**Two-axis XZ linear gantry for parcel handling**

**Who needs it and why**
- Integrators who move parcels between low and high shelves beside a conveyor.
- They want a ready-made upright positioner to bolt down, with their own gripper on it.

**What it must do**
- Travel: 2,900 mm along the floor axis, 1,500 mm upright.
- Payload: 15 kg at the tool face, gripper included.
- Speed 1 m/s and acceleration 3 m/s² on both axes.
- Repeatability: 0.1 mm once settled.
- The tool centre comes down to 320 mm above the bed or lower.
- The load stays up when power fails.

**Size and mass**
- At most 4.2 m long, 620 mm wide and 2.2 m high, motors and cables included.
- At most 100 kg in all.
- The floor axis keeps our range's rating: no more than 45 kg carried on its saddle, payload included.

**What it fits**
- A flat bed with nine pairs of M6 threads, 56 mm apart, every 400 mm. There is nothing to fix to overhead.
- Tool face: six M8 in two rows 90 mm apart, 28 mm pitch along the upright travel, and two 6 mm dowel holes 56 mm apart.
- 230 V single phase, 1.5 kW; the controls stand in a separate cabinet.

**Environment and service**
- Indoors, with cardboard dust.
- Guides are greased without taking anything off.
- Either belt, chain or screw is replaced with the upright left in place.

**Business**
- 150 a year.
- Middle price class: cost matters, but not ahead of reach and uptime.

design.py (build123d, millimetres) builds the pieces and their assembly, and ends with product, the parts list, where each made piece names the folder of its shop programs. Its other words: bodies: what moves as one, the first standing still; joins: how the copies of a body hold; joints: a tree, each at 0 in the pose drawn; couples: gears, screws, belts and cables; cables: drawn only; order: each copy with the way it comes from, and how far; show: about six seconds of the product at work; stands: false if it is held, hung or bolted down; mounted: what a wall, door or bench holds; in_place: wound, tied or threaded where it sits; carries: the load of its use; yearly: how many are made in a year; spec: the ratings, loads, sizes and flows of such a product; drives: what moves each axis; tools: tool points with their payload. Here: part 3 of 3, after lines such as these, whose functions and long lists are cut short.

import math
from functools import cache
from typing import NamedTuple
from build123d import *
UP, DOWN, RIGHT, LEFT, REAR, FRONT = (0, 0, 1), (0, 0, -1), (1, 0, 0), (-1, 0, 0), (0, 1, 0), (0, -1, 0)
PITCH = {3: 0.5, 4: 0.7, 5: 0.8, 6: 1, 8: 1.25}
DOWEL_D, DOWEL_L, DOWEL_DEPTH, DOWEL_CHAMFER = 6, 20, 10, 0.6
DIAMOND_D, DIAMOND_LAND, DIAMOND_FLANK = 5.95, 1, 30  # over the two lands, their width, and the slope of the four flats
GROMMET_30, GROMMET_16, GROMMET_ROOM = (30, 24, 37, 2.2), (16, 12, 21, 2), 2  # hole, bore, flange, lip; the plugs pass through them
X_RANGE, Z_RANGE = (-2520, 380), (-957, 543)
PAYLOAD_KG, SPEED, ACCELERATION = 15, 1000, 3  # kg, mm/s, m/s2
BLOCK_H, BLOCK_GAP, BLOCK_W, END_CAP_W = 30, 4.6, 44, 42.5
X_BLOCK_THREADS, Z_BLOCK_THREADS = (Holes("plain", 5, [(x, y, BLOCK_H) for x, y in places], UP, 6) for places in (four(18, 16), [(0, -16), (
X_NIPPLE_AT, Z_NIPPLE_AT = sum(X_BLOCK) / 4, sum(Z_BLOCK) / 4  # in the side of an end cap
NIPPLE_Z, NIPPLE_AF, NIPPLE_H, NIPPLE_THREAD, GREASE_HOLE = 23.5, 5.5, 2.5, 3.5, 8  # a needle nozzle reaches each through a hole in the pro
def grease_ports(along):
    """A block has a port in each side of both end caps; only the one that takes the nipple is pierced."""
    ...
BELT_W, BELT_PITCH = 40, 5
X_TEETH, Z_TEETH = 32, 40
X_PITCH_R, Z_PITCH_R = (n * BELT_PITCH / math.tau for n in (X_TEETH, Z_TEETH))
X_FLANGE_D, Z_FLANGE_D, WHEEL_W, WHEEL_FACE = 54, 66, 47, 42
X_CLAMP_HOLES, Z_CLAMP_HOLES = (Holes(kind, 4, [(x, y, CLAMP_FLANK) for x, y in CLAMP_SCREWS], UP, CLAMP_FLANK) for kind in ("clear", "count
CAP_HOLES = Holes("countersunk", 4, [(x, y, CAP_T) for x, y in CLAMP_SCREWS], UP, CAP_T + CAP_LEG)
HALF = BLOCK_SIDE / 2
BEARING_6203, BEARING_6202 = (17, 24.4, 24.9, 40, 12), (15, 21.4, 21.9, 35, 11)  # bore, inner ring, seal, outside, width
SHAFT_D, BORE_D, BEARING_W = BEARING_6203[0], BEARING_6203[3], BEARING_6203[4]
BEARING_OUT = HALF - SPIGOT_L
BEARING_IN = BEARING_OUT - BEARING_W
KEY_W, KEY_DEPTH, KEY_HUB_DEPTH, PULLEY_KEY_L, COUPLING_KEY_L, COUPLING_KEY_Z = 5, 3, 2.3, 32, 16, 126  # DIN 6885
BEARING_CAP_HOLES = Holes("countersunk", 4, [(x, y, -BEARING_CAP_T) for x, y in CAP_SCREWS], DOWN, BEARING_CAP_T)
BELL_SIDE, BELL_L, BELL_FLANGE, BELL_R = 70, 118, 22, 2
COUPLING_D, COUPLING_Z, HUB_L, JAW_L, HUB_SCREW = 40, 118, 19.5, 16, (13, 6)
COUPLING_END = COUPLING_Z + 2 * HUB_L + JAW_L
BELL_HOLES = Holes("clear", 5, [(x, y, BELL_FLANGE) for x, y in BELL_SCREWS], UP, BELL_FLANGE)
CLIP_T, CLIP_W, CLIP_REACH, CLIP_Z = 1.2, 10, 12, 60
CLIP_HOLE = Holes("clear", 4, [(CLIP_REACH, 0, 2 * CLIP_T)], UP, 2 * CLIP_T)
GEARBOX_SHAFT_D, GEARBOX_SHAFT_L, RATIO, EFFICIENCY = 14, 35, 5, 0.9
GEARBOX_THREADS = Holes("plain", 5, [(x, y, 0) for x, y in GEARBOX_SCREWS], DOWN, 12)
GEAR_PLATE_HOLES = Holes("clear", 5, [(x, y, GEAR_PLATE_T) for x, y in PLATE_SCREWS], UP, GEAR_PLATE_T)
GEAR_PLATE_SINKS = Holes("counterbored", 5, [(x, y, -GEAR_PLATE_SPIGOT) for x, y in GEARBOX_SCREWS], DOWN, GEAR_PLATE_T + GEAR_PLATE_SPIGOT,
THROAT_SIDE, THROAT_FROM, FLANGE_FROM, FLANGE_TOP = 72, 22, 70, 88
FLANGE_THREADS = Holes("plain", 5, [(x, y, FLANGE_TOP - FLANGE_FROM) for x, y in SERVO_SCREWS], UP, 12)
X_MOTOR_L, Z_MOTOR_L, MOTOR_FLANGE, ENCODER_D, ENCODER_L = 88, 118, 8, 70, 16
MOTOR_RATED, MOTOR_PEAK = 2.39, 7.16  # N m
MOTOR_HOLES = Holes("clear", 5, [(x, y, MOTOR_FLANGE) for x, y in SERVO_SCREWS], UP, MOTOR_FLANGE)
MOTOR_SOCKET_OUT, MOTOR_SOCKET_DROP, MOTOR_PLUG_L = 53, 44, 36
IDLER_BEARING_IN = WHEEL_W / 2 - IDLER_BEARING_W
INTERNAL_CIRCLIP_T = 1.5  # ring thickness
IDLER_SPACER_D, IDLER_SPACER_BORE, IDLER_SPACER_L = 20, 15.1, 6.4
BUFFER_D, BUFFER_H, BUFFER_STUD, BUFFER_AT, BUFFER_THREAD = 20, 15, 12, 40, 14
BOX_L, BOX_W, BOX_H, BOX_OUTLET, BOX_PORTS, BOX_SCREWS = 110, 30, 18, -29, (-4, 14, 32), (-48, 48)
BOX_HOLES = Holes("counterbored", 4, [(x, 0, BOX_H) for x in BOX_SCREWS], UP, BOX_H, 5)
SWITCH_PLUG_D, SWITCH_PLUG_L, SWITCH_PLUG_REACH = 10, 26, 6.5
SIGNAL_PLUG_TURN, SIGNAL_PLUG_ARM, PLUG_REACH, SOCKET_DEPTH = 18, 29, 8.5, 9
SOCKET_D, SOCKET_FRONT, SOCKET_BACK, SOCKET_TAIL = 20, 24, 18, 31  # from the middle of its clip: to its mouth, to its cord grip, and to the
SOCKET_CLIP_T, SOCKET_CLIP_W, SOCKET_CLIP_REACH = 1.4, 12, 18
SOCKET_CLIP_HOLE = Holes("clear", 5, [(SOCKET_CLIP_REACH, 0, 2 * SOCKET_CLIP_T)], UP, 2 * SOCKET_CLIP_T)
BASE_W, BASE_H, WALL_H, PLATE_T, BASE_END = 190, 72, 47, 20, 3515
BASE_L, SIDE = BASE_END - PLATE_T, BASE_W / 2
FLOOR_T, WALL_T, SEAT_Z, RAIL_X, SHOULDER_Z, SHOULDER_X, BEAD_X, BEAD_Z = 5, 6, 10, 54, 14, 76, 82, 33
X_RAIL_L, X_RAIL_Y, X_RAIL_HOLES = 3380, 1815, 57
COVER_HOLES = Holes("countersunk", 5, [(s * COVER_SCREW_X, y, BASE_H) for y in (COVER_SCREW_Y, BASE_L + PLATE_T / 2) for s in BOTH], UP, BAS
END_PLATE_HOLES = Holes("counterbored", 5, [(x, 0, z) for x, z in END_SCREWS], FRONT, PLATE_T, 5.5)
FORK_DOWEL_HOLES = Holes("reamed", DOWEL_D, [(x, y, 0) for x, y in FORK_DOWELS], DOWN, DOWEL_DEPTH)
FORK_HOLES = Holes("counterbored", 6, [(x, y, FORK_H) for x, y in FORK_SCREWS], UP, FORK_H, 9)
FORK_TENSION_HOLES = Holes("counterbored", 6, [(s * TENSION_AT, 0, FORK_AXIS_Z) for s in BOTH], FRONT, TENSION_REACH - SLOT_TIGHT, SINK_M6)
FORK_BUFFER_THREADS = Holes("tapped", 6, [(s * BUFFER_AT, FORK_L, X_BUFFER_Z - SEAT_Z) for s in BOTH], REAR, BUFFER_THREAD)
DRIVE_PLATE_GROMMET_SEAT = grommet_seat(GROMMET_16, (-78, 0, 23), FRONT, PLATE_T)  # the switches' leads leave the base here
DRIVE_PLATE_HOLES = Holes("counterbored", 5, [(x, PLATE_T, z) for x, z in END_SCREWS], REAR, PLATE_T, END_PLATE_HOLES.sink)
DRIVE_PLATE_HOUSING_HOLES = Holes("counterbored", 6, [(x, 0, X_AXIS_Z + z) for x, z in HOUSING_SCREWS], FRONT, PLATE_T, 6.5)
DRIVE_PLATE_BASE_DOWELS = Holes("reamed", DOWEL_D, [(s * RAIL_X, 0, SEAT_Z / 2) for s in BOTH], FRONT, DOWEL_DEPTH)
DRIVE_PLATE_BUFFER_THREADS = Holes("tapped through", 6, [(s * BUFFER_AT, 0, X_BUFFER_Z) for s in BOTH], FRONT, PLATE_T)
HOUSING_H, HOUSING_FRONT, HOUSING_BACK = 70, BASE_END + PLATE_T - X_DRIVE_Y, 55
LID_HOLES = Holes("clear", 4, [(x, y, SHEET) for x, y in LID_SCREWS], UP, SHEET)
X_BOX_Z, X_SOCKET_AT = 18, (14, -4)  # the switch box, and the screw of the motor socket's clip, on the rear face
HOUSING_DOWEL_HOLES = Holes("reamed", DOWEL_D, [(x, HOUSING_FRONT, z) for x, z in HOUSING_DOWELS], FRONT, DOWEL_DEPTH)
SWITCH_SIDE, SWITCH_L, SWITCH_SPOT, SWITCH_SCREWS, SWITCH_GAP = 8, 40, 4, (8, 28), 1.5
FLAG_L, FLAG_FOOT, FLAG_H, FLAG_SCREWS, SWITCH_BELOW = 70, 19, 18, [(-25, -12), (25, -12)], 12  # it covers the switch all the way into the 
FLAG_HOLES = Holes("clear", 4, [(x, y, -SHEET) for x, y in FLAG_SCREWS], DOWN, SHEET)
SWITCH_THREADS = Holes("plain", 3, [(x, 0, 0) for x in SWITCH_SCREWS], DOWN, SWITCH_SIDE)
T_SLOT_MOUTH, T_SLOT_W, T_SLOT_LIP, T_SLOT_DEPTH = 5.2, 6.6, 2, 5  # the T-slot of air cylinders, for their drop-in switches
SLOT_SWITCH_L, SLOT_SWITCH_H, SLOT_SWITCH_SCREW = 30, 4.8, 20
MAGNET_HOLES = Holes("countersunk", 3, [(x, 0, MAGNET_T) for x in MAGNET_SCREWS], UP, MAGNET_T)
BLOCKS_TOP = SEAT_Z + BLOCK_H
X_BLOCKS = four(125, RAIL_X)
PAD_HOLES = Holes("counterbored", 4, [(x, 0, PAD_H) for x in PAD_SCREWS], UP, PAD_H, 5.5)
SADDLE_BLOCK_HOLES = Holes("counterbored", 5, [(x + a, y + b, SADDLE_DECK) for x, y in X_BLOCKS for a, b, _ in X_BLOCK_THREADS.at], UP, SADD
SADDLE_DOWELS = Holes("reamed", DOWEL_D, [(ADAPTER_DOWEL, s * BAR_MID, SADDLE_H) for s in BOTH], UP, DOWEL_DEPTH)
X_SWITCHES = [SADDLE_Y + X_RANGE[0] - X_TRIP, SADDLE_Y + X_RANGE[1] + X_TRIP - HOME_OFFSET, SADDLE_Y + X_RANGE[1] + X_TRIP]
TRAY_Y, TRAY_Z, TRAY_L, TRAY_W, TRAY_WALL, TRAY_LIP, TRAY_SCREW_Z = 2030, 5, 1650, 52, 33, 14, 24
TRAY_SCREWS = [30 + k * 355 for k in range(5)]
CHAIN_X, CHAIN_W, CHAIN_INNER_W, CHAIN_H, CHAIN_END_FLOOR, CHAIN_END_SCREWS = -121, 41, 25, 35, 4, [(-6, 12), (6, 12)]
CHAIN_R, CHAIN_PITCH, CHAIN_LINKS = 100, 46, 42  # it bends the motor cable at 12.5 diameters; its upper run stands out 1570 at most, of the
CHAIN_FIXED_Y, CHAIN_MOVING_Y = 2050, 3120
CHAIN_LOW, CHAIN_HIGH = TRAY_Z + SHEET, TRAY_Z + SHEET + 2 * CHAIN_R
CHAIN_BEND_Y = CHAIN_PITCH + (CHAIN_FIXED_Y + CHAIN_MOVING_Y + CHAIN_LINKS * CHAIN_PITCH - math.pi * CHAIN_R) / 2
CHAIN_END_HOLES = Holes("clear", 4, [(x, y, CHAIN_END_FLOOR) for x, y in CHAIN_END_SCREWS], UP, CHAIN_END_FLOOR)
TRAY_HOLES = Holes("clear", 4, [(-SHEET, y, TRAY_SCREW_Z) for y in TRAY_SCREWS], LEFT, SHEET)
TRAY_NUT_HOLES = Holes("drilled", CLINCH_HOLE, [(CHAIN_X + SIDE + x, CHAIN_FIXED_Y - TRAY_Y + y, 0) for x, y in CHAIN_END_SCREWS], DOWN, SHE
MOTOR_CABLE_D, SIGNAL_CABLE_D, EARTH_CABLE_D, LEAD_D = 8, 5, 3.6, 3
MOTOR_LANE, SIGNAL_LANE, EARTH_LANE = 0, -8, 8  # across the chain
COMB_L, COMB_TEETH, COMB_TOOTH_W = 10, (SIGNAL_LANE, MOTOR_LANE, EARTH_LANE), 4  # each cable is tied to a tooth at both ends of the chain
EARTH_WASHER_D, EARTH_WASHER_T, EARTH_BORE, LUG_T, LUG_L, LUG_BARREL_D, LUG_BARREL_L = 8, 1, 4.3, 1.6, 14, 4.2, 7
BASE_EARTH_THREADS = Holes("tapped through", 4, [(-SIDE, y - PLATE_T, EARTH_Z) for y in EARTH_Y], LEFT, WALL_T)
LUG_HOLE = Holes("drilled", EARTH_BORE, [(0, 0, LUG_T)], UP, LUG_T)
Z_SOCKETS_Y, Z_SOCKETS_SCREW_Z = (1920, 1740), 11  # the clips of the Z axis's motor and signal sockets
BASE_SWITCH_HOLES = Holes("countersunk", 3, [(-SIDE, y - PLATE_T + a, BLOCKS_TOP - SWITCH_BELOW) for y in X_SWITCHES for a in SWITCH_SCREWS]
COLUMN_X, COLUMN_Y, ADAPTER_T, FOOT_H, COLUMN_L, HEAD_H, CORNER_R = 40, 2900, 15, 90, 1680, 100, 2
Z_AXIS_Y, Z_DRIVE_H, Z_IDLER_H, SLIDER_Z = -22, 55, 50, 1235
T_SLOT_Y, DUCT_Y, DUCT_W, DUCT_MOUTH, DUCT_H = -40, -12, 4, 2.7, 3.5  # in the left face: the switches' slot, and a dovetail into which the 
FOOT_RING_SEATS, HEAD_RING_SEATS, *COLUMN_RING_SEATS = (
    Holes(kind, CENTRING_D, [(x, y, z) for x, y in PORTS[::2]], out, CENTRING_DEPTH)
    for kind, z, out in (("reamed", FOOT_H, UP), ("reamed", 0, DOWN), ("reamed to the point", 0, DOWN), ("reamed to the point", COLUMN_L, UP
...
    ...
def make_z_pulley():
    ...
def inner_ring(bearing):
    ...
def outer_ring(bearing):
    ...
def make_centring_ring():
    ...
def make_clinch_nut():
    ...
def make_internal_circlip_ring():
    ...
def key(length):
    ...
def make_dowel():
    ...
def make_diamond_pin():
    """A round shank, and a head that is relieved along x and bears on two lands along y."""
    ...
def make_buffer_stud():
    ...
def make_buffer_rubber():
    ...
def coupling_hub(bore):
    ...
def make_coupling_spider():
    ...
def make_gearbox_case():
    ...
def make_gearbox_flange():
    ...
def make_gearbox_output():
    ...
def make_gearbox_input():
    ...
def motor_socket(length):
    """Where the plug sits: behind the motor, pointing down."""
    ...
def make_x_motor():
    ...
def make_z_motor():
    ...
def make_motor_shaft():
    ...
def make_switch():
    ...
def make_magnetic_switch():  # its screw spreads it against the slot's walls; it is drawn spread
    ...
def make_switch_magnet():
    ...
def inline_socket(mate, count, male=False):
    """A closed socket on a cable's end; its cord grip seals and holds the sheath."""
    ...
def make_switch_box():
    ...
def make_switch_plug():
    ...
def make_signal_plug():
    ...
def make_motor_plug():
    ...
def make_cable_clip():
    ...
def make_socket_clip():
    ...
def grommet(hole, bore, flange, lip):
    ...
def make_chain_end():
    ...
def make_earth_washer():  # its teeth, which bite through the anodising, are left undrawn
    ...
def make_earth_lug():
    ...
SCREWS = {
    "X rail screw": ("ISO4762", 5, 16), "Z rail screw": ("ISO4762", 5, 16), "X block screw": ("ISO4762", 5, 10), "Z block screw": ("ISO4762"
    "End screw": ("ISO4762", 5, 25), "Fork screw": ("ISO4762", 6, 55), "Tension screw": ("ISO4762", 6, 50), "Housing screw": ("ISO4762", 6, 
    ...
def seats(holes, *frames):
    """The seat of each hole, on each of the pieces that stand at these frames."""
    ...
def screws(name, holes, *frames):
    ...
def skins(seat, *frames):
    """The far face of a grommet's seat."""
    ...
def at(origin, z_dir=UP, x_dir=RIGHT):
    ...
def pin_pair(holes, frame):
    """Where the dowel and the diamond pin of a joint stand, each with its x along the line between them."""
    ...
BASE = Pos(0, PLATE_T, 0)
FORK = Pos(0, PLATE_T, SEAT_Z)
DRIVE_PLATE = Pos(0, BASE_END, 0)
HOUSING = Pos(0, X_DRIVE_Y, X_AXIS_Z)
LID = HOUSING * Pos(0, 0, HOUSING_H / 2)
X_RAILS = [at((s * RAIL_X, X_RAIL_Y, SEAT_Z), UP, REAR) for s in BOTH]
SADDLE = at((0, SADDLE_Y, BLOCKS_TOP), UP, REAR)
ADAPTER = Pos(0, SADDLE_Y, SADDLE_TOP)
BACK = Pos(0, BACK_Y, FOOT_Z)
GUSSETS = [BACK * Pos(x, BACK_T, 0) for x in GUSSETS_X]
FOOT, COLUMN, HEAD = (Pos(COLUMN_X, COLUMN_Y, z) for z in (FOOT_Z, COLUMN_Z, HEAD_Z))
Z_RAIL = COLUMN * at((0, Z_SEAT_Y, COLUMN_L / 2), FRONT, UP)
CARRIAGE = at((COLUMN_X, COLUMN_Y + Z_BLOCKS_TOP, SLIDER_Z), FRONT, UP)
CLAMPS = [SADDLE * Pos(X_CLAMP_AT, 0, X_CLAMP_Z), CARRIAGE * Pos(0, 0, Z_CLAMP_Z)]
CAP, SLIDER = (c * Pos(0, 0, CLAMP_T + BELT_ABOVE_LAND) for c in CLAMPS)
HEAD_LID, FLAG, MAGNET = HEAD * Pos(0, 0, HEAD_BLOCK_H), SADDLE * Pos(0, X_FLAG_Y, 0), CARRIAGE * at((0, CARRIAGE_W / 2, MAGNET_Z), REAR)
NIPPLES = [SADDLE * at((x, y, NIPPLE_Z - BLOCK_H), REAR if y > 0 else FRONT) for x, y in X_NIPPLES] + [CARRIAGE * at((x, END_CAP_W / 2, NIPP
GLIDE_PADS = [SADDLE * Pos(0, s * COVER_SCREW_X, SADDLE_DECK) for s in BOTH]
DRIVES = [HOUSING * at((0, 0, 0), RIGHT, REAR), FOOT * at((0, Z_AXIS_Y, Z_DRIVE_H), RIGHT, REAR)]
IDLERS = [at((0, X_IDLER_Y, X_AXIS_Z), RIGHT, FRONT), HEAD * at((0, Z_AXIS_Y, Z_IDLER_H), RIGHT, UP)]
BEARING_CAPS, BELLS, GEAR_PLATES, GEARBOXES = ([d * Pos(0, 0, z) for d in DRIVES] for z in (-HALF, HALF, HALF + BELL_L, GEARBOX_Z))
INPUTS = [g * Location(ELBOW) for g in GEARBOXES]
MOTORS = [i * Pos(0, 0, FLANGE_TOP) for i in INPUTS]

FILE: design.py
MOTOR_PLUGS = [m * Location(motor_socket(length)) for m, length in zip(MOTORS, (X_MOTOR_L, Z_MOTOR_L))]
CLIPS = [b * at((BELL_SIDE / 2, -CLIP_REACH, CLIP_Z), RIGHT, REAR) for b in BELLS]
BUFFERS = seats(FORK_BUFFER_THREADS, FORK) + seats(DRIVE_PLATE_BUFFER_THREADS, DRIVE_PLATE) + seats(FOOT_BUFFER_THREADS, FOOT) + seats(HEAD_BUFFER_THREADS, HEAD)
DOWELS, DIAMOND_PINS = zip(pin_pair(HOUSING_DOWEL_HOLES, HOUSING), pin_pair(SADDLE_DOWELS, SADDLE), pin_pair(FOOT_DOWEL_HOLES, FOOT), pin_pair(DRIVE_PLATE_BASE_DOWELS, DRIVE_PLATE), pin_pair(FORK_DOWEL_HOLES, FORK))
SWITCHES = [at((WALL_T - SIDE, y, BLOCKS_TOP - SWITCH_BELOW), RIGHT, REAR) for y in X_SWITCHES]
SLOT_SWITCHES = [at((COLUMN_X - HALF + T_SLOT_DEPTH, COLUMN_Y + T_SLOT_Y, z), LEFT, lead) for z, lead in zip(Z_SWITCHES, (UP, UP, DOWN))]
LEAD_GROMMETS = skins(DRIVE_PLATE_GROMMET_SEAT, DRIVE_PLATE) + skins(BACK_GROMMET_SEAT, BACK)
BOXES = [HOUSING * at((0, HOUSING_BACK, X_BOX_Z), REAR, LEFT), BACK * at((Z_BOX_AT[0], BACK_T, Z_BOX_AT[1]), REAR, UP)]
SWITCH_PLUGS = [b * Pos(x, 0, BOX_H) for b in BOXES for x in BOX_PORTS]
SIGNAL_PLUG = BOXES[1] * at((BOX_OUTLET, 0, BOX_H), UP, LEFT)
SOCKET_CLIPS = [HOUSING * at((X_SOCKET_AT[0], HOUSING_BACK, X_SOCKET_AT[1] - SOCKET_CLIP_REACH), REAR, UP), *[at((-SIDE, y, Z_SOCKETS_SCREW_Z + SOCKET_CLIP_REACH), LEFT, DOWN) for y in Z_SOCKETS_Y]]
SOCKETS = [c * at((0, 0, SOCKET_D / 2 + SOCKET_CLIP_T), FRONT) for c in SOCKET_CLIPS[:1]] + [c * at((0, 0, SOCKET_D / 2 + SOCKET_CLIP_T), REAR) for c in SOCKET_CLIPS[1:]]
TRAY, ARM = Pos(-SIDE, TRAY_Y, TRAY_Z), Pos(*ARM_AT)
EARTHS = [BASE * at(p, LEFT, REAR) for p in BASE_EARTH_THREADS.at] + [ADAPTER * at(ADAPTER_EARTH_THREAD.at[0], UP, REAR)]
LUGS = [e * Pos(0, 0, EARTH_WASHER_T) for e in EARTHS]
CHAIN_ENDS = [Pos(CHAIN_X, CHAIN_FIXED_Y, CHAIN_LOW), Pos(CHAIN_X, CHAIN_MOVING_Y, CHAIN_HIGH)]


def each(frames, piece):
    return [f * piece for f in frames]


def on(frames, *places):
    return [f * p for f in frames for p in places]


if __name__ == "__main__":
    DRIVE_BEARINGS = on(DRIVES, Pos(0, 0, -BEARING_OUT), Pos(0, 0, BEARING_IN))
    IDLER_BEARINGS = on(IDLERS, Pos(0, 0, -WHEEL_W / 2), Pos(0, 0, IDLER_BEARING_IN))
    assembly = Compound(children=[
        BASE * make_base_profile(),  # Base profile-1
        BASE * make_cover(),  # Cover-1
        Pos(0, 0, 0) * make_end_plate(),  # End plate-1
        DRIVE_PLATE * make_drive_plate(),  # Drive plate-1
        FORK * make_idler_fork(),  # Idler fork-1
        HOUSING * make_pulley_housing(),  # Pulley housing-1
        LID * make_housing_lid(),  # Housing lid-1
        *each(X_RAILS, make_x_rail()),  # X rail
        *each(on([SADDLE], *[Pos(x, y, -BLOCK_H) for x, y in X_BLOCKS]), make_x_block()),  # X block
        SADDLE * make_saddle(),  # Saddle-1
        *each(GLIDE_PADS, make_glide_pad()),  # Glide pad
        CLAMPS[0] * make_x_belt_clamp(),  # X belt clamp-1
        CLAMPS[1] * make_z_belt_clamp(),  # Z belt clamp-1
        CAP * make_clamp_cap(),  # Clamp cap-1
        ADAPTER * make_adapter_plate(),  # Adapter plate-1
        BACK * make_back_plate(),  # Back plate-1
        *each(GUSSETS, make_gusset()),  # Gusset
        *each(skins(GUSSET_GROMMET_SEAT, *GUSSETS), grommet(*GROMMET_30)),  # Grommet
        *each(LEAD_GROMMETS, grommet(*GROMMET_16)),  # Lead grommet
        FOOT * make_foot_block(),  # Foot block-1
        COLUMN * make_column_profile(),  # Column profile-1
        HEAD * make_head_block(),  # Head block-1
        HEAD_LID * make_head_lid(),  # Head lid-1
        Z_RAIL * make_z_rail(),  # Z rail-1
        *each(on([CARRIAGE], *[Pos(x, 0, -BLOCK_H) for x in Z_BLOCKS]), make_z_block()),  # Z block
        *each(NIPPLES, make_grease_nipple()),  # Grease nipple
        CARRIAGE * make_carriage(),  # Carriage-1
        SLIDER * make_slider(),  # Slider-1
        HOUSING * at((0, 0, 0), LEFT, FRONT) * make_x_belt(),  # X belt-1
        FOOT * at((0, Z_AXIS_Y, Z_DRIVE_H), RIGHT, UP) * make_z_belt(),  # Z belt-1
        DRIVES[0] * make_x_pulley(),  # X pulley-1
        DRIVES[1] * make_z_pulley(),  # Z pulley-1
        *each(DRIVES, make_drive_shaft()),  # Drive shaft
        *each(on(DRIVES, at((0, SHAFT_D / 2 - KEY_DEPTH, 0), REAR, UP)), key(PULLEY_KEY_L)),  # Pulley key
        *each(on(DRIVES, at((0, SHAFT_D / 2 - KEY_DEPTH, COUPLING_KEY_Z), REAR, UP)), key(COUPLING_KEY_L)),  # Coupling key
        *each(on(DRIVES, Pos(0, 0, -BEARING_IN)), make_pulley_spacer()),  # Pulley spacer
        *each(DRIVE_BEARINGS, inner_ring(BEARING_6203)),  # Drive bearing inner
        *each(DRIVE_BEARINGS, outer_ring(BEARING_6203)),  # Drive bearing outer
        *each(BEARING_CAPS, make_bearing_cap()),  # Bearing cap
        *each(BELLS, make_coupling_housing()),  # Coupling housing
        *each(on(DRIVES, Pos(0, 0, COUPLING_Z)), coupling_hub(SHAFT_D)),  # Coupling shaft hub
        *each(on(DRIVES, Pos(0, 0, COUPLING_Z + HUB_L)), make_coupling_spider()),  # Coupling spider
        *each(on(DRIVES, at((0, 0, COUPLING_END), DOWN, LEFT)), coupling_hub(GEARBOX_SHAFT_D)),  # Coupling gearbox hub
        *each(GEAR_PLATES, make_gearbox_plate()),  # Gearbox plate
        *each(GEARBOXES, make_gearbox_case()),  # Gearbox case
        *each(on(INPUTS, Pos(0, 0, FLANGE_FROM)), make_gearbox_flange()),  # Gearbox flange
        *each(GEARBOXES, make_gearbox_output()),  # Gearbox output
        *each(INPUTS, make_gearbox_input()),  # Gearbox input
        MOTORS[0] * make_x_motor(),  # X motor-1
        MOTORS[0] * make_motor_shaft(),  # X motor shaft-1
        MOTORS[1] * make_z_motor(),  # Z motor-1
        MOTORS[1] * make_motor_shaft(),  # Z motor shaft-1
        IDLERS[0] * make_x_idler(),  # X idler-1
        IDLERS[1] * make_z_idler(),  # Z idler-1
        *each(IDLERS, make_idler_shaft()),  # Idler shaft
        *each(IDLER_BEARINGS, inner_ring(BEARING_6202)),  # Idler bearing inner
        *each(IDLER_BEARINGS, outer_ring(BEARING_6202)),  # Idler bearing outer
        *each(on(IDLERS, Pos(0, 0, -IDLER_BEARING_IN), Pos(0, 0, IDLER_BEARING_IN - INTERNAL_CIRCLIP_T)), make_internal_circlip_ring()),  # Circlip
        *each(on(IDLERS, Pos(0, 0, -WHEEL_W / 2 - IDLER_SPACER_L), Pos(0, 0, WHEEL_W / 2)), make_idler_spacer()),  # Idler spacer
        *each(BUFFERS, make_buffer_stud()),  # Buffer stud
        *each(BUFFERS, make_buffer_rubber()),  # Buffer rubber
        *each(DOWELS, make_dowel()),  # Dowel
        *each(DIAMOND_PINS, make_diamond_pin()),  # Diamond pin
        *each(seats(FOOT_RING_SEATS, FOOT) + seats(HEAD_RING_SEATS, HEAD), make_centring_ring()),  # Centring ring
        *each(SWITCHES, make_switch()),  # Proximity switch
        FLAG * make_flag(),  # Flag-1
        *each(SLOT_SWITCHES, make_magnetic_switch()),  # Magnetic switch
        MAGNET * make_switch_magnet(),  # Switch magnet-1
        *each(BOXES, make_switch_box()),  # Switch box
        *each(SWITCH_PLUGS, make_switch_plug()),  # Switch plug
        TRAY * make_chain_tray(),  # Chain tray-1
        ARM * make_chain_arm(),  # Chain arm-1
        *each(seats(TRAY_NUT_HOLES, TRAY) + seats(ARM_NUT_HOLES, ARM), make_clinch_nut()),  # Clinch nut
        *each(CHAIN_ENDS, make_chain_end()),  # Chain end
        *each(SOCKET_CLIPS, make_socket_clip()),  # Socket clip
        *each(SOCKETS[:2], inline_socket(17, 9, male=True)),  # Motor socket
        SOCKETS[2] * inline_socket(12, 5),  # Signal socket-1
        SIGNAL_PLUG * make_signal_plug(),  # Signal plug-1
        *each(MOTOR_PLUGS, make_motor_plug()),  # Motor plug
        *each(CLIPS, make_cable_clip()),  # Cable clip
        *each(EARTHS, make_earth_washer()),  # Earth washer
        *each(LUGS, make_earth_lug()),  # Earth lug
        *screws("X rail screw", rail_screws(X_RAIL_HOLES), *X_RAILS),  # X rail screw
        *screws("Z rail screw", rail_screws(Z_RAIL_HOLES), Z_RAIL),  # Z rail screw
        *screws("X block screw", SADDLE_BLOCK_HOLES, SADDLE),  # X block screw
        *screws("Z block screw", CARRIAGE_BLOCK_HOLES, CARRIAGE),  # Z block screw
        *screws("End screw", END_PLATE_HOLES, Location()) + screws("End screw", DRIVE_PLATE_HOLES, DRIVE_PLATE),  # End screw
        *screws("Fork screw", FORK_HOLES, FORK),  # Fork screw
        *screws("Tension screw", FORK_TENSION_HOLES, FORK) + screws("Tension screw", HEAD_TENSION_HOLES, HEAD),  # Tension screw
        *screws("Housing screw", DRIVE_PLATE_HOUSING_HOLES, DRIVE_PLATE),  # Housing screw
        *screws("Cover screw", COVER_HOLES, BASE),  # Cover screw
        *screws("Lid screw", LID_HOLES, LID),  # Lid screw
        *screws("Pad screw", PAD_HOLES, *GLIDE_PADS),  # Pad screw
        *screws("X clamp screw", CAP_HOLES, CAP),  # X clamp screw
        *screws("Z clamp screw", Z_CLAMP_HOLES, CLAMPS[1]),  # Z clamp screw
        *screws("Cap screw", BEARING_CAP_HOLES, *BEARING_CAPS),  # Cap screw
        *screws("Coupling housing screw", BELL_HOLES, *BELLS),  # Coupling housing screw
        *screws("Gearbox plate screw", GEAR_PLATE_HOLES, *GEAR_PLATES),  # Gearbox plate screw
        *screws("Gearbox screw", GEAR_PLATE_SINKS, *GEAR_PLATES),  # Gearbox screw
        *screws("Motor screw", MOTOR_HOLES, *MOTORS),  # Motor screw
        *screws("Column screw", FOOT_HOLES, FOOT) + screws("Column screw", HEAD_HOLES, HEAD),  # Column screw
        *screws("Slider screw", SLIDER_HOLES, SLIDER),  # Slider screw
        *screws("Adapter screw", ADAPTER_HOLES, ADAPTER),  # Adapter screw
        *screws("Foot screw", ADAPTER_FOOT_HOLES, ADAPTER),  # Foot screw
        *screws("Gusset screw", BACK_GUSSET_HOLES, BACK),  # Gusset screw
        *screws("Gusset foot screw", ADAPTER_GUSSET_HOLES, ADAPTER),  # Gusset foot screw
        *screws("Back plate screw", BACK_TIE_HOLES, BACK),  # Back plate screw
        *screws("X switch screw", BASE_SWITCH_HOLES, BASE),  # X switch screw
        *screws("Magnet screw", MAGNET_HOLES, MAGNET),  # Magnet screw
        *screws("Flag screw", FLAG_HOLES, FLAG),  # Flag screw
        *screws("Tray screw", TRAY_HOLES, TRAY),  # Tray screw
        *screws("Socket clip screw", SOCKET_CLIP_HOLE, *SOCKET_CLIPS),  # Socket clip screw
        *screws("Box screw", BOX_HOLES, *BOXES),  # Box screw
        *screws("Head lid screw", HEAD_LID_HOLES, HEAD_LID),  # Head lid screw
        *screws("Arm screw", ARM_HOLES, ARM),  # Arm screw
        *screws("Chain screw", CHAIN_END_HOLES, *CHAIN_ENDS),  # Chain screw
        *screws("Clip screw", CLIP_HOLE, *CLIPS),  # Clip screw
        *screws("Earth screw", LUG_HOLE, *LUGS),  # Earth screw
    ])


# ================================================================ the product
def copies(name, last, first=1):
    return [f"{name}-{k}" for k in range(first, last + 1)]


def share(name, axis, count=1):
    return copies(name, (axis + 1) * count, axis * count + 1)


def made(material, finish, *names):
    return {name: {"folder": name.lower().replace(" ", "_"), "material": material, "finish": finish} for name in names}


def bought(what, material, finish, grams, **more):
    return {"bought": what, "material": material, "finish": finish, "grams": grams, **more}


def thread(d, pitch, z0, z1, male=True):
    return {"male": male, "d": d, "pitch": pitch, "from": [0, 0, z0], "to": [0, 0, z1]}


def threads_of(*patterns):
    return [{"male": False, "d": holes.size, "pitch": PITCH[holes.size], "from": list(p), "to": list(Vector(p) - Vector(holes.out) * holes.depth)} for holes in patterns for p in holes.at]


def port_thread(d, x, mouth):
    return {"male": False, "d": d, "pitch": 1, "from": [x, 0, mouth], "to": [x, 0, mouth - SOCKET_DEPTH]}


def put(names, way, travel):
    return {"put": [names] if isinstance(names, str) else names, "from": list(way), "travel": travel}


def group(name, first, *steps):
    return {"group": name, "steps": [{"put": [first] if isinstance(first, str) else first}, *steps]}


def buffers(first):
    return [put([f"Buffer stud-{k}", f"Buffer rubber-{k}"], BUFFERS[k - 1].z_axis.direction, 20) for k in (first, first + 1)]


def pins(k, way):
    return [put(f"Dowel-{k}", way, 20), put(f"Diamond pin-{k}", way, 20)]


def rings(name, k):
    return [f"{name} bearing inner-{k}", f"{name} bearing outer-{k}"]


def wheel_group(axis):
    a, b = 2 * axis + 1, 2 * axis + 2
    return group(f"{'XZ'[axis]} wheel", f"{'XZ'[axis]} idler-1", put(f"Circlip-{a}", LEFT, 20), put(f"Circlip-{b}", RIGHT, 20), put(rings("Idler", a), LEFT, 20), put(rings("Idler", b), RIGHT, 20))


def idler_steps(axis, opening, pull):
    return [put(f"@{'XZ'[axis]} wheel", opening, 100), put(share("Idler spacer", axis, 2), opening, 100), put(share("Idler shaft", axis), RIGHT, 125), put(share("Tension screw", axis, 2), pull, 60)]


def shaft_group(axis):
    return group(f"{'XZ'[axis]} shaft", share("Drive shaft", axis), put(share("Pulley key", axis), UP, 10))


def pulley_steps(axis):
    return [put(f"{'XZ'[axis]} pulley-1", UP, 80), put(f"@{'XZ'[axis]} shaft", RIGHT, 125), put(share("Pulley spacer", axis), LEFT, 45),
            put(rings("Drive", 2 * axis + 1), LEFT, 35), put(rings("Drive", 2 * axis + 2), RIGHT, 110), put(share("Coupling key", axis), UP, 10),
            put(share("Bearing cap", axis), LEFT, 25), put(share("Cap screw", axis, 4), LEFT, 20)]


def unit(axis, *names):
    return [c for name in names for c in share(name, axis)]


COUPLING_PARTS = ("Coupling shaft hub", "Coupling spider", "Coupling gearbox hub")


def gear_steps(axis):
    name = "XZ"[axis]
    return [put(share("Coupling housing", axis), RIGHT, 100), put(share("Coupling housing screw", axis, 4), RIGHT, 130), put(unit(axis, *COUPLING_PARTS), RIGHT, 70),
            group(f"{name} gearbox", unit(axis, "Gearbox case", "Gearbox flange", "Gearbox output", "Gearbox input"), put(share("Gearbox plate", axis), LEFT, 45), put(share("Gearbox screw", axis, 4), LEFT, 25)),
            put(f"@{name} gearbox", RIGHT, 40), put(share("Gearbox plate screw", axis, 4), RIGHT, 25),
            put([f"{name} motor-1", f"{name} motor shaft-1"], UP, 45), put(share("Motor screw", axis, 4), UP, 25), put(share("Motor plug", axis), DOWN, 15),
            put(share("Cable clip", axis), REAR, 15), put(share("Clip screw", axis), REAR, 15)]


def box_steps(axis):
    return [put(share("Switch box", axis), REAR, 20), put(share("Box screw", axis, 2), REAR, 30), put(share("Switch plug", axis, 3), REAR, 15)]


def axis_bodies(axis):
    name = "xz"[axis]
    return {f"{name} pulley": [f"{name.upper()} pulley-1", *share("Drive bearing inner", axis, 2), *unit(axis, "Drive shaft", "Pulley key", "Coupling key", "Pulley spacer", "Gearbox output", *COUPLING_PARTS)],
            f"{name} idler": [f"{name.upper()} idler-1", *share("Idler bearing outer", axis, 2), *share("Circlip", axis, 2)],
            f"{name} rotor": [f"{name.upper()} motor shaft-1", *share("Gearbox input", axis)]}


def axis_joints(axis, carrier):
    name = "xz"[axis]
    return [{"name": f"{name} {part}", "type": "hinge", "on": carrier, "moves": f"{name} {part}", "at": list(frames[axis].position), "axis": way}
            for part, frames, way in (("pulley", DRIVES, RIGHT), ("idler", IDLERS, RIGHT), ("rotor", MOTORS, UP))]


def axis_couples(axis, teeth):
    name, tag = "xz"[axis], "XZ"[axis]
    return [{"follows": f"{name} pulley", "drive": name, "ratio": -360 / (teeth * BELT_PITCH), "between": [f"{tag} pulley-1", f"{tag} belt clamp-1"], "belt": f"{tag} belt-1"},
            {"follows": f"{name} idler", "drive": f"{name} pulley", "between": [f"{tag} idler-1", f"{tag} pulley-1"], "belt": f"{tag} belt-1"},
            {"follows": f"{name} rotor", "drive": f"{name} pulley", "ratio": RATIO, "between": unit(axis, "Gearbox input", "Gearbox output"), "unit": True}]


def axis_joins(axis):
    tag, n = "XZ"[axis], axis + 1
    return [*[[f"Drive bearing inner-{k}", f"Drive shaft-{n}", "press"] for k in (2 * n - 1, 2 * n)],
            *[[f"Idler bearing outer-{k}", f"{tag} idler-1", "press"] for k in (2 * n - 1, 2 * n)],
            *[[f"Circlip-{k}", f"{tag} idler-1", "snap"] for k in (2 * n - 1, 2 * n)],
            [f"Coupling shaft hub-{n}", f"Drive shaft-{n}", "clamp"], [f"Coupling gearbox hub-{n}", f"Gearbox output-{n}", "clamp"], [f"Gearbox input-{n}", f"{tag} motor shaft-1", "clamp"]]


def drive(axis, pitch_r, **more):
    newtons = RATIO * EFFICIENCY * 1000 / pitch_r
    return {"joint": "xz"[axis], "by": [f"{'XZ'[axis]} motor-1", f"{'XZ'[axis]} motor shaft-1"], "rated": int(MOTOR_RATED * newtons), "peak": int(MOTOR_PEAK * newtons), "speed": SPEED, **more}


def where(frame, x=0, y=0, z=0):
    return tuple((frame * Pos(x, y, z)).position)


def cable(d, *points, finish="black rubber"):
    return {"d": d, "finish": finish, "through": [[body, list(p), list(way)] for body, p, way in points]}


def through_chain(across):
    """From the chain's moving end round its bend to its fixed end."""
    low, high = (where(end, across, z=CHAIN_H / 2 + 1) for end in CHAIN_ENDS)
    return [("saddle", (high[0], high[1] + CHAIN_PITCH, high[2]), REAR), ("saddle", (high[0], CHAIN_BEND_Y, high[2]), REAR),
            ("frame", (low[0], CHAIN_BEND_Y, low[2]), FRONT), ("frame", (low[0], low[1] + CHAIN_PITCH, low[2]), FRONT)]


def along_chain(lane):
    """A cable's way from the tie comb at the moving end to the one at the fixed end."""
    fixed, moving = (where(end, lane, -COMB_L / 2, CHAIN_H / 2 + 1) for end in CHAIN_ENDS)
    return [("saddle", moving, REAR), *through_chain(lane), ("frame", fixed, FRONT)]


def motor_lead(axis, body):
    plug, clip = where(MOTOR_PLUGS[axis], z=MOTOR_PLUG_L), where(CLIPS[axis], z=MOTOR_CABLE_D / 2 + CLIP_T)
    return [(body, plug, DOWN), (body, (plug[0], plug[1], clip[2] + 45), DOWN), (body, (plug[0] - 45, plug[1], clip[2]), LEFT), (body, clip, LEFT)]


def through_gusset(k, along):
    return "saddle", where(GUSSETS[k], 0, CABLE_HOLE_AT[0] + along, CABLE_HOLE_AT[1]), LEFT


def into_box(body, k, rise):
    """A switch's lead, round a loop into its plug."""
    end = where(SWITCH_PLUGS[k], z=SWITCH_PLUG_L)
    return [(body, where(SWITCH_PLUGS[k], rise, 0, SWITCH_PLUG_L + rise), -SWITCH_PLUGS[k].x_axis.direction), (body, end, FRONT)]

def x_lead(k):
    """From an X switch down into the trough beside the wall, along it, and through the drive plate to the box."""
    end, (x, y, z) = where(SWITCHES[k], SWITCH_L - SWITCH_SPOT, z=SWITCH_SIDE / 2), where(LEAD_GROMMETS[0])
    lane, x = SIDE - WALL_T - LEAD_D * (k + 1) - 0.3 * k, x + 3.2 * (k - 1)
    return cable(LEAD_D, ("frame", end, REAR), ("frame", (-lane, end[1] + 40, FLOOR_T + 2), REAR), ("frame", (-lane, BASE_END - 40, FLOOR_T + 2), REAR),
                 ("frame", (x, BASE_END, z), REAR), ("frame", (x, y + 10, z), REAR), ("frame", (x, where(SWITCH_PLUGS[k], z=SWITCH_PLUG_L)[1], where(BOXES[0])[2]), REAR), *into_box("frame", k, 28 - 7 * k))


def z_lead(k):
    """From a Z switch out of its slot, the top one's down the dovetail, and through the back plate to the box."""
    end, (x, y, z) = where(SLOT_SWITCHES[k], SLOT_SWITCH_L - SWITCH_SPOT, z=SLOT_SWITCH_H / 2), where(LEAD_GROMMETS[1])
    way, face, z = (UP, UP, DOWN)[k], COLUMN_X - HALF, z + 3.2 * (k - 1)
    outside = [(face - LEAD_D, end[1], end[2] + 15 * way[2])]
    if way == DOWN:
        outside += [(face + out, COLUMN_Y + DUCT_Y, height) for out, height in ((-LEAD_D, end[2] - 55), (LEAD_D / 2, end[2] - 75), (LEAD_D / 2, z + 55), (-LEAD_D, z + 35))]
    return cable(LEAD_D, *[("saddle", p, way) for p in (end, *outside)], ("saddle", (x, y - 5, z), REAR), ("saddle", (x, y + BACK_T + 10, z), REAR), *into_box("saddle", 3 + k, 28 - 7 * k))


SILVER, CLEAR, BLACK = "aluminium", "anodised aluminium", "black anodised"
ALLOY, EXTRUDED = "aluminium 6061-T6", "aluminium 6063-T6"
X_GUIDE = f"profile rail and carriage 20, standard, {X_RAIL_L} long, two carriages with side grease ports, 17.8 kN"
Z_GUIDE = f"profile rail and carriage 20, short, {Z_RAIL_L} long, two carriages with side grease ports, 12.4 kN"
GEARBOX = "right-angle planetary gearbox size 60, 5:1, 28 N m rated and 45 peak, clamp hub and flange for an 80 frame servo"
COUPLING = "jaw coupling 40 x 55, keyed clamp hubs 17 and 14, 17 N m rated and 34 peak"
X_SERVO = "AC servo motor 230 V 750 W 3000 rpm 2.39 N m, 23-bit absolute encoder on a two-wire link, thermal protector"
Z_SERVO = X_SERVO + ", 24 V holding brake 3.2 N m"
BUFFER = "rubber buffer 20 x 15, stud M6 x 12"

product = {
    "name": "Two-axis XZ belt gantry",
    "yearly": 150,
    "pieces": {
        **made(EXTRUDED, CLEAR, "Base profile", "Cover", "Column profile"),  # the first two come anodised from the extruder, being too long for the bath
        **made(ALLOY, CLEAR, "End plate", "Idler fork", "Saddle", "X belt clamp", "Z belt clamp", "Clamp cap", "Adapter plate", "Back plate", "Gusset", "Carriage", "X idler", "Z idler"),
        **made(ALLOY, BLACK, "Drive plate", "Pulley housing", "Foot block", "Head block", "Slider", "Bearing cap", "Coupling housing", "Gearbox plate"),
        **made(ALLOY, SILVER, "Pulley spacer", "Idler spacer"),
        **made("aluminium 5052-H32", CLEAR, "Housing lid"), **made("aluminium 5052-H32", BLACK, "Head lid"),
        **made("acetal (POM)", "white plastic", "Glide pad"),
        **made("steel C45", "blackened steel", "Drive shaft"),
        **made("steel C45", "zinc steel", "Idler shaft"),
        **made("steel DC01", "zinc steel", "Flag", "Chain arm"),
        **made("galvanised steel DX51D", "zinc steel", "Chain tray"),
        "X rail": bought(X_GUIDE, "bearing steel", "ground steel", 7470), "Z rail": bought(Z_GUIDE, "bearing steel", "ground steel", 3700),
        "X block": bought(X_GUIDE, "bearing steel", "ground steel", 300, threads=threads_of(X_BLOCK_THREADS, *grease_ports(X_NIPPLE_AT))),
        "Z block": bought(Z_GUIDE, "bearing steel", "ground steel", 220, threads=threads_of(Z_BLOCK_THREADS, *grease_ports(Z_NIPPLE_AT))),
        "Grease nipple": bought("funnel grease nipple M4, DIN 3405 D", "zinc steel", "zinc steel", 0.7, threads=[thread(4, PITCH[4], 0, -NIPPLE_THREAD)]),
        "X belt": bought("timing belt AT5, 40 wide, steel cords, open, 7200 long", "TPU", "black rubber", 950, flexible=True),
        "Z belt": bought("timing belt AT5, 40 wide, steel cords, open, 3725 long", "TPU", "black rubber", 490, flexible=True),
        "X pulley": bought("timing pulley AT5, 32 teeth, 40 mm belt, bore 17 F7, keyway 5 P9", "aluminium 6061", SILVER, 210),
        "Z pulley": bought("timing pulley AT5, 40 teeth, 40 mm belt, bore 17 F7, keyway 5 P9", "aluminium 6061", SILVER, 350),
        "Drive bearing inner": {"bought": "BEARING 6203"}, "Drive bearing outer": {"bought": "BEARING 6203"},
        "Idler bearing inner": {"bought": "BEARING 6202"}, "Idler bearing outer": {"bought": "BEARING 6202"},
        "Circlip": bought("bore circlip DIN 472 35 x 1.5, groove 37 x 1.6", "spring steel", "blackened spring steel", 3.3),
        "Pulley key": bought("parallel key DIN6885 A 5 x 5 x 32, steel C45", "steel C45", "bright steel", 6.1),
        "Coupling key": bought("parallel key DIN6885 A 5 x 5 x 16, steel C45", "steel C45", "bright steel", 2.9),
        "Dowel": {"bought": f"ISO2338 {DOWEL_D}x{DOWEL_L}"}, "Clinch nut": {"bought": "CLINCH M4"},
        "Diamond pin": bought(f"diamond locating pin, straight, hardened and ground, shank {DOWEL_D} p6 x {DOWEL_DEPTH}, head {DIAMOND_D} x {DOWEL_L - DOWEL_DEPTH}", "tool steel O1", "bright steel", 3.5),
        "Centring ring": bought("centring sleeve 9 h7 x 6.4 x 4", "stainless steel 304", "bright steel", 1),
        "Coupling shaft hub": bought(COUPLING, "aluminium 6061", SILVER, 65), "Coupling gearbox hub": bought(COUPLING, "aluminium 6061", SILVER, 70),
        "Coupling spider": bought(COUPLING, "TPU", "red plastic", 8),
        "Gearbox case": bought(GEARBOX, "aluminium and steel", "#303032 paint", 1450, threads=threads_of(GEARBOX_THREADS)),
        "Gearbox flange": bought(GEARBOX, "aluminium 6061", "#8e8e8e paint", 190, threads=threads_of(FLANGE_THREADS)),
        "Gearbox output": bought(GEARBOX, "steel", "bright steel", 290), "Gearbox input": bought(GEARBOX, "steel", "blackened steel", 170),
        "X motor": bought(X_SERVO, "aluminium and steel", "#262628 paint", 1400, threads=[{**thread(17, 1, 0, 0, False), "from": where(Location(motor_socket(X_MOTOR_L))), "to": where(Location(motor_socket(X_MOTOR_L)), z=-9)}]),
        "Z motor": bought(Z_SERVO, "aluminium and steel", "#262628 paint", 1900, threads=[{**thread(17, 1, 0, 0, False), "from": where(Location(motor_socket(Z_MOTOR_L))), "to": where(Location(motor_socket(Z_MOTOR_L)), z=-9)}]),
        "X motor shaft": bought(X_SERVO, "steel", "bright steel", 580), "Z motor shaft": bought(Z_SERVO, "steel", "bright steel", 580),
        "Buffer stud": bought(BUFFER, "zinc steel", "zinc steel", 7.5, threads=[thread(6, 1, 0, -BUFFER_STUD)]), "Buffer rubber": bought(BUFFER, "rubber NBR", "black rubber", 5),
        "Proximity switch": bought("inductive proximity switch 8 x 8 x 40, 24 V 10 mA, PNP normally closed, 3 mm, with lead and M8 plug", "brass, nickel plated", "nickel", 15, threads=threads_of(SWITCH_THREADS)),
        "Magnetic switch": bought("magnetic switch for a T-slot, drop-in with clamp screw, 24 V 10 mA, PNP normally closed, with lead and M8 plug", "PA12", "black plastic", 2),
        "Switch magnet": bought("block magnet 40 x 10 x 3 with two countersunk M3 holes", "neodymium, nickel plated", "nickel", 8),
        "Switch plug": bought("M8 A-coded sensor plug, moulded on, 3 pins, 60 V, 3 A", "PA66", "black plastic", 5, threads=[thread(8, 1, -SWITCH_PLUG_REACH, 0)]),
        "Switch box": bought("sensor distribution box, three M8 ports to one M12 outlet with 5 pins, 30 V, 2 A, IP67", "PBT", "black plastic", 80,
                             threads=[port_thread(12, BOX_OUTLET, BOX_H), *[port_thread(8, x, BOX_H) for x in BOX_PORTS]]),
        "Motor socket": bought("hybrid servo in-line socket M17, 9 pins, male contacts, closed shell with cord grip and screen clamp, 630 V, 14 A, IP67", "brass, nickel plated", "nickel", 60, threads=[port_thread(17, 0, SOCKET_FRONT)]),
        "Signal socket": bought("M12 A-coded in-line socket with cord grip, 5 pins, 60 V, 4 A, IP67", "PA66", "black plastic", 24, threads=[port_thread(12, 0, SOCKET_FRONT)]),
        "Socket clip": bought("nylon P-clip 20 mm, 12 wide, M5, black", "PA6", "black plastic", 1.9),
        "Signal plug": bought("M12 A-coded sensor plug, moulded on at a right angle, 5 pins, 60 V, 4 A", "PA66", "black plastic", 23, threads=[thread(12, 1, -PLUG_REACH, 0)]),
        "Motor plug": bought("hybrid servo cable plug M17, 9 pins, female contacts, straight, 630 V, 14 A", "brass, nickel plated", "nickel", 45, threads=[thread(17, 1, -PLUG_REACH, 0)]),
        "Grommet": bought("rubber grommet for a 30 mm hole, 30 x 24, 2 mm panel", "rubber", "black rubber", 4.2, flexible=True),
        "Lead grommet": bought("rubber grommet for a 16 mm hole, 16 x 12, 2 mm panel", "rubber", "black rubber", 1.4, flexible=True),
        "Cable clip": bought("nylon P-clip 8 mm, 10 wide, M4, black", "PA6", "black plastic", 0.75),
        "Chain end": bought(f"end bracket with tie comb, sold with its cable chain {CHAIN_W} x {CHAIN_H}, R{CHAIN_R}, {CHAIN_LINKS} links of {CHAIN_PITCH}", "PA6-GF30", "black plastic", 35),
        "Earth washer": bought("toothed lock washer DIN 6798 A 4.3", "spring steel", "zinc steel", 0.14), "Earth lug": bought("bare ring terminal 2.5 mm2, M4", "copper, tinned", "tin", 1.2),
        # Every screw but the earth screws goes in with medium-strength thread locker, the tension screws too; it has no piece here
        **{name: {"bought": f"{standard} M{d}x{length}", "finish": "blackened steel" if name in ("Cover screw", "Head lid screw") else "zinc steel"} for name, (standard, d, length) in SCREWS.items()},
    },
    "bodies": {
        "frame": ["Base profile-1"],
        "saddle": [
            "Saddle-1", "Clamp cap-1", "X belt clamp-1", "Flag-1", "Adapter plate-1", "Back plate-1", "Foot block-1", "Column profile-1", "Head block-1", "Head lid-1", "Z rail-1", "Z belt-1", "Z motor-1",
            "Chain arm-1", "Chain end-2", "Signal plug-1", "Earth washer-3", "Earth lug-3", "Earth screw-3",
            *copies("X block", 4), *copies("Grease nipple", 4), *copies("Glide pad", 2), *copies("Gusset", 2), *copies("Grommet", 2), *copies("Dowel", 3, 2), *copies("Diamond pin", 3, 2),
            *copies("Centring ring", 4), *copies("Clinch nut", 4, 3),
            *unit(1, "Bearing cap", "Coupling housing", "Gearbox plate", "Gearbox case", "Gearbox flange", "Idler shaft", "Motor plug", "Cable clip", "Clip screw", "Switch box", "Lead grommet"),
            *[c for name in ("Drive bearing outer", "Idler bearing inner", "Idler spacer", "Tension screw", "Chain screw", "Box screw") for c in share(name, 1, 2)],
            *[c for name in ("Buffer stud", "Buffer rubber", "Cap screw", "Coupling housing screw", "Gearbox plate screw", "Gearbox screw", "Motor screw") for c in share(name, 1, 4)],
            *copies("Magnetic switch", 3), *share("Switch plug", 1, 3), *copies("Z rail screw", Z_RAIL_HOLES), *copies("X block screw", 16), *copies("Pad screw", 4), *copies("X clamp screw", 6),
            *copies("Column screw", 8), *copies("Adapter screw", 6), *copies("Foot screw", 4), *copies("Gusset screw", 8), *copies("Gusset foot screw", 4), *copies("Back plate screw", 8),
            *copies("Flag screw", 2), *copies("Arm screw", 4), *copies("Head lid screw", 4)],
        "slider": ["Carriage-1", "Slider-1", "Z belt clamp-1", "Switch magnet-1", *copies("Z clamp screw", 6), *copies("Z block", 2), *copies("Grease nipple", 6, 5), *copies("Z block screw", 4),
                   *copies("Slider screw", 4), *copies("Magnet screw", 2)],
        **axis_bodies(0), **axis_bodies(1),
    },
    "joins": [*axis_joins(0), *axis_joins(1),
              *[[f"{pin}-{k}", holder, "press"] for k, holder in enumerate(("Pulley housing-1", "Saddle-1", "Foot block-1", "Drive plate-1", "Idler fork-1"), 1) for pin in ("Dowel", "Diamond pin")],
              *[[f"Clinch nut-{2 * k + j}", holder, "press"] for k, holder in enumerate(("Chain tray-1", "Chain arm-1")) for j in (1, 2)],
              *[[switch, "Column profile-1", "clamp"] for switch in copies("Magnetic switch", 3)],
              *[[socket, clip, "clamp"] for socket, clip in zip((*copies("Motor socket", 2), "Signal socket-1"), copies("Socket clip", 3))]],
    "joints": [
        {"name": "x", "type": "slide", "on": "frame", "moves": "saddle", "at": where(SADDLE), "axis": REAR, "range": X_RANGE},
        {"name": "z", "type": "slide", "on": "saddle", "moves": "slider", "at": where(CARRIAGE), "axis": UP, "range": Z_RANGE},
        *axis_joints(0, "frame"), *axis_joints(1, "saddle"),
    ],
    "couples": [*axis_couples(0, X_TEETH), *axis_couples(1, Z_TEETH)],
    # At 1000 mm/s and 3 m/s2 with full payload X needs about 210 N of its 422, and Z 235 N of its 337; the Z brake holds 500 N against 165.
    # Each belt is tensioned above its drive's peak, so no run goes slack: X to 1300 N, Z to 1050 N; with the peak on top both stay under the 2800 N that they bear.
    # The belts are cut 10 and 5 shorter than their drawn ways: they are clamped with 3 and 5.5 of the slot to spare, and at full tension 6.3 and 7.7 are left for tightening.
    "drives": [drive(0, X_PITCH_R), drive(1, Z_PITCH_R, brake=True)],
    "tools": [{"on": "Slider-1", "at": where(SLIDER, z=SLIDER_FACE), "payload_kg": PAYLOAD_KG}],
    # Supply, from a cabinet of its own with controller, two 750 W drives, brake relay and braking resistor
    #   Each drive is fed with 230 V through a 10 A breaker and gives its motor three phases, 4.4 A rated and 13.5 A peak, and its encoder 9 V 0.1 A on the data pair.
    #   24 V comes through a 2 A fuse: 0.5 A for the brake, 0.06 A for the switches.
    #   X motor and encoder: X drive, Motor socket-1 in its clip behind the pulley housing, hybrid cable 4 x 0.75 (phases, earth) + 2 x 0.25 (encoder) + 2 x 0.25 mm2 (spare), Motor plug-1.
    #   Z motor, encoder and brake: Z drive and brake relay, Motor socket-2 at mid-length, the same cable (its second pair feeds the brake) through the chain and both gussets, Motor plug-2.
    #   Each motor connector has its covered female contacts on the drive's side, the cabinet's two cables too, so no live pin is bare when it is pulled.
    #   Earth: each motor by its cable; the base by the cabinet's lead, crimped into Earth lug-1; the column by a 2.5 mm2 bond from Earth lug-2 through the chain to Earth lug-3.
    #   X limits and home (proximity switches): inputs of the X drive, the outlet of Switch box-1 on the pulley housing, Switch plugs 1 to 3, three leads in the trough of the base.
    #   Z limits and home (magnetic switches): inputs of the Z drive, Signal socket-1, cable 5 x 0.34 mm2 through the chain, Signal plug-1, Switch box-2 on the back plate, Switch plugs 4 to 6.
    #   The cabinet's two-channel emergency stop halts both axes, drops the brake relay and then opens the safe-torque-off inputs of both drives.
    "cables": [
        cable(MOTOR_CABLE_D, *motor_lead(0, "frame"), ("frame", where(SOCKETS[0], z=-SOCKET_TAIL - 20), LEFT), ("frame", where(SOCKETS[0], z=-SOCKET_TAIL), LEFT)),
        cable(MOTOR_CABLE_D, *motor_lead(1, "saddle"), through_gusset(1, 4), through_gusset(0, 4), *along_chain(MOTOR_LANE), ("frame", where(SOCKETS[1], z=-SOCKET_TAIL), FRONT)),
        cable(SIGNAL_CABLE_D, ("saddle", where(SIGNAL_PLUG, SIGNAL_PLUG_ARM, 0, SIGNAL_PLUG_TURN), DOWN), through_gusset(0, -4), *along_chain(SIGNAL_LANE),
              *[("frame", (CHAIN_X + SIGNAL_LANE, y, where(SOCKETS[1])[2]), FRONT) for y in (Z_SOCKETS_Y[0], Z_SOCKETS_Y[0] - 90)], ("frame", where(SOCKETS[2], z=-SOCKET_TAIL), FRONT)),
        cable(EARTH_CABLE_D, ("saddle", where(LUGS[2], LUG_L, z=LUG_BARREL_D / 2), REAR), *along_chain(EARTH_LANE), ("frame", where(LUGS[1], LUG_L, z=LUG_BARREL_D / 2), FRONT), finish="#9bb52a plastic"),
        cable(CHAIN_H, *through_chain(0), finish="black plastic"),  # the cable chain, drawn without its links
        *[lead(k) for lead in (x_lead, z_lead) for k in range(3)],
    ],
    # Each diamond pin is pressed in with its lands square to the line to its dowel.
    # In service the column stays on. With the end plate off, the X tension screws are free, and the unscrewed cover slides out lengthwise; a key then reaches all six screws of the X clamp.
    # The slider's four screws free the Z belt. A new one is fed down the slot and wound round the pulley, climbs the rear cell, and is laid over the idler with the head's lid off.
    # The blocks are greased every 100 km through the holes in the walls, with nothing taken off. A Z switch is shifted or changed from outside.
    "order": [
        {"put": ["Base profile-1"]},
        {"put": copies("Proximity switch", 3), "path": [[10, 0, 0], [0, 0, 40]]}, put(copies("X switch screw", 6), LEFT, 20),
        put(copies("X rail", 2), UP, 50), put(copies("X rail screw", 2 * X_RAIL_HOLES), UP, 50),  # each rail is pushed against its milled shoulder
        group("saddle", "Saddle-1", put(copies("X block", 4), DOWN, 30), put(copies("X block screw", 16), UP, 30), put(copies("Grease nipple", 2), RIGHT, 30), put(copies("Grease nipple", 4, 3), LEFT, 30),
              put("Flag-1", DOWN, 30), put(copies("Flag screw", 2), DOWN, 20),
              put(copies("Glide pad", 2), UP, 30), put(copies("Pad screw", 4), UP, 30), put("X belt clamp-1", UP, 30), *pins(2, UP)),
        put("@saddle", REAR, 850),
        wheel_group(0), group("fork", "Idler fork-1", *idler_steps(0, UP, FRONT), *buffers(1), *pins(5, DOWN)),
        put("@fork", UP, 70), put(copies("Fork screw", 4), UP, 65),
        shaft_group(0),
        group("housing", "Pulley housing-1", *pulley_steps(0), *pins(1, FRONT), put("Drive plate-1", FRONT, 30), put(copies("Housing screw", 4), FRONT, 35),
              *pins(4, FRONT), *buffers(3), put("Lead grommet-1", REAR, 10)),
        put("@housing", REAR, 40), put(copies("End screw", 8, 5), REAR, 35),
        {"put": ["X belt-1"], "in_place": "threaded"}, put("Clamp cap-1", UP, 30), put(copies("X clamp screw", 6), UP, 35),
        put("End plate-1", FRONT, 30), put(copies("End screw", 4), FRONT, 35),  # once the belt is tensioned, since it covers the tension screws
        put("Cover-1", UP, 40), put(copies("Cover screw", 4), UP, 25), put("Housing lid-1", UP, 20), put(copies("Lid screw", 4), UP, 15),
        *gear_steps(0), *box_steps(0),
        group("carriage", "Carriage-1", put(copies("Z block", 2), REAR, 30), put(copies("Z block screw", 4), FRONT, 25), put(copies("Grease nipple", 6, 5), LEFT, 35),
              put("Switch magnet-1", LEFT, 10), put(copies("Magnet screw", 2), LEFT, 15), put("Z belt clamp-1", FRONT, 20), put(copies("Z clamp screw", 6), FRONT, 25)),
        shaft_group(1), group("foot", "Foot block-1", *pulley_steps(1), *buffers(5), *pins(3, DOWN)),
        wheel_group(1), group("head", "Head block-1", *idler_steps(1, DOWN, UP), *buffers(7)),
        group("bracket", "Back plate-1", put(copies("Gusset", 2), REAR, 20), put(copies("Gusset screw", 8), FRONT, 30), put(copies("Grommet", 2), RIGHT, 10), put("Lead grommet-2", FRONT, 10)),
        group("column", "Column profile-1", put("Z rail-1", FRONT, 70), put(copies("Z rail screw", Z_RAIL_HOLES), FRONT, 80), put("@carriage", UP, 720),
              put(copies("Centring ring", 2), DOWN, 10), put("@foot", DOWN, 30), put(copies("Column screw", 4), DOWN, 110),
              put(copies("Centring ring", 4, 3), UP, 10), put("@head", UP, 30), put(copies("Column screw", 8, 5), UP, 120),
              {"put": ["Z belt-1"], "in_place": "threaded"}, put("Slider-1", FRONT, 20), put(copies("Slider screw", 4), FRONT, 30),
              put("Head lid-1", UP, 10), put(copies("Head lid screw", 4), UP, 15), put(copies("Magnetic switch", 3), LEFT, 10),
              put("@bracket", REAR, 20), put(copies("Back plate screw", 8), REAR, 30),
              put("Adapter plate-1", DOWN, 20), put(copies("Foot screw", 4), DOWN, 35), put(copies("Gusset foot screw", 4), DOWN, 35)),
        put("@column", UP, 30), put(copies("Adapter screw", 6), UP, 35),
        *gear_steps(1), *box_steps(1), put("Signal plug-1", REAR, 20),
        put(copies("Earth washer", 2), LEFT, 10), put(copies("Earth lug", 2), LEFT, 10), put(copies("Earth screw", 2), LEFT, 15),
        put("Earth washer-3", UP, 10), put("Earth lug-3", UP, 10), put("Earth screw-3", UP, 15),
        group("tray", "Chain tray-1", put(copies("Clinch nut", 2), DOWN, 10)), group("arm", "Chain arm-1", put(copies("Clinch nut", 4, 3), DOWN, 10)),
        put("@tray", LEFT, 20), put(copies("Tray screw", len(TRAY_SCREWS)), LEFT, 15), put("Chain end-1", UP, 40), put(copies("Chain screw", 2), UP, 45),
        put("@arm", LEFT, 20), put(copies("Arm screw", 4), LEFT, 15), put("Chain end-2", UP, 20), put(copies("Chain screw", 4, 3), UP, 45),
        put("Socket clip-1", REAR, 20), put("Motor socket-1", LEFT, 45), put("Socket clip screw-1", REAR, 15),
        put(copies("Socket clip", 3, 2), LEFT, 20), put(["Motor socket-2", "Signal socket-1"], FRONT, 45), put(copies("Socket clip screw", 3, 2), LEFT, 15),
    ],
    "show": [
        {"move": {"x": -1600, "z": -800}, "seconds": 2}, {"move": {"x": -1750}, "seconds": 0.5}, {"move": {"z": -700}, "seconds": 0.4},
        {"move": {"x": -500, "z": 480}, "seconds": 1.7}, {"move": {"z": 400}, "seconds": 0.4}, {"move": {"x": 0, "z": 0}, "seconds": 1},
    ],
    "stands": False,
    "mounted": ["Base profile-1"],  # by 18 M6 through its floor, which belong to the bed and are left undrawn
    "carries": [{"on": ["Slider-1"], "newtons": round(PAYLOAD_KG * 9.81)}],
    "spec": {
        "grams": 85000,
        "volts": 230, "watts": 1500,
        "loads": [{"on": "Slider-1", "newtons": round(PAYLOAD_KG * math.hypot(ACCELERATION, 9.81 + ACCELERATION)), "way": [0, -ACCELERATION, -9.81 - ACCELERATION], "at": where(SLIDER, z=SLIDER_FACE)}],
    },
}
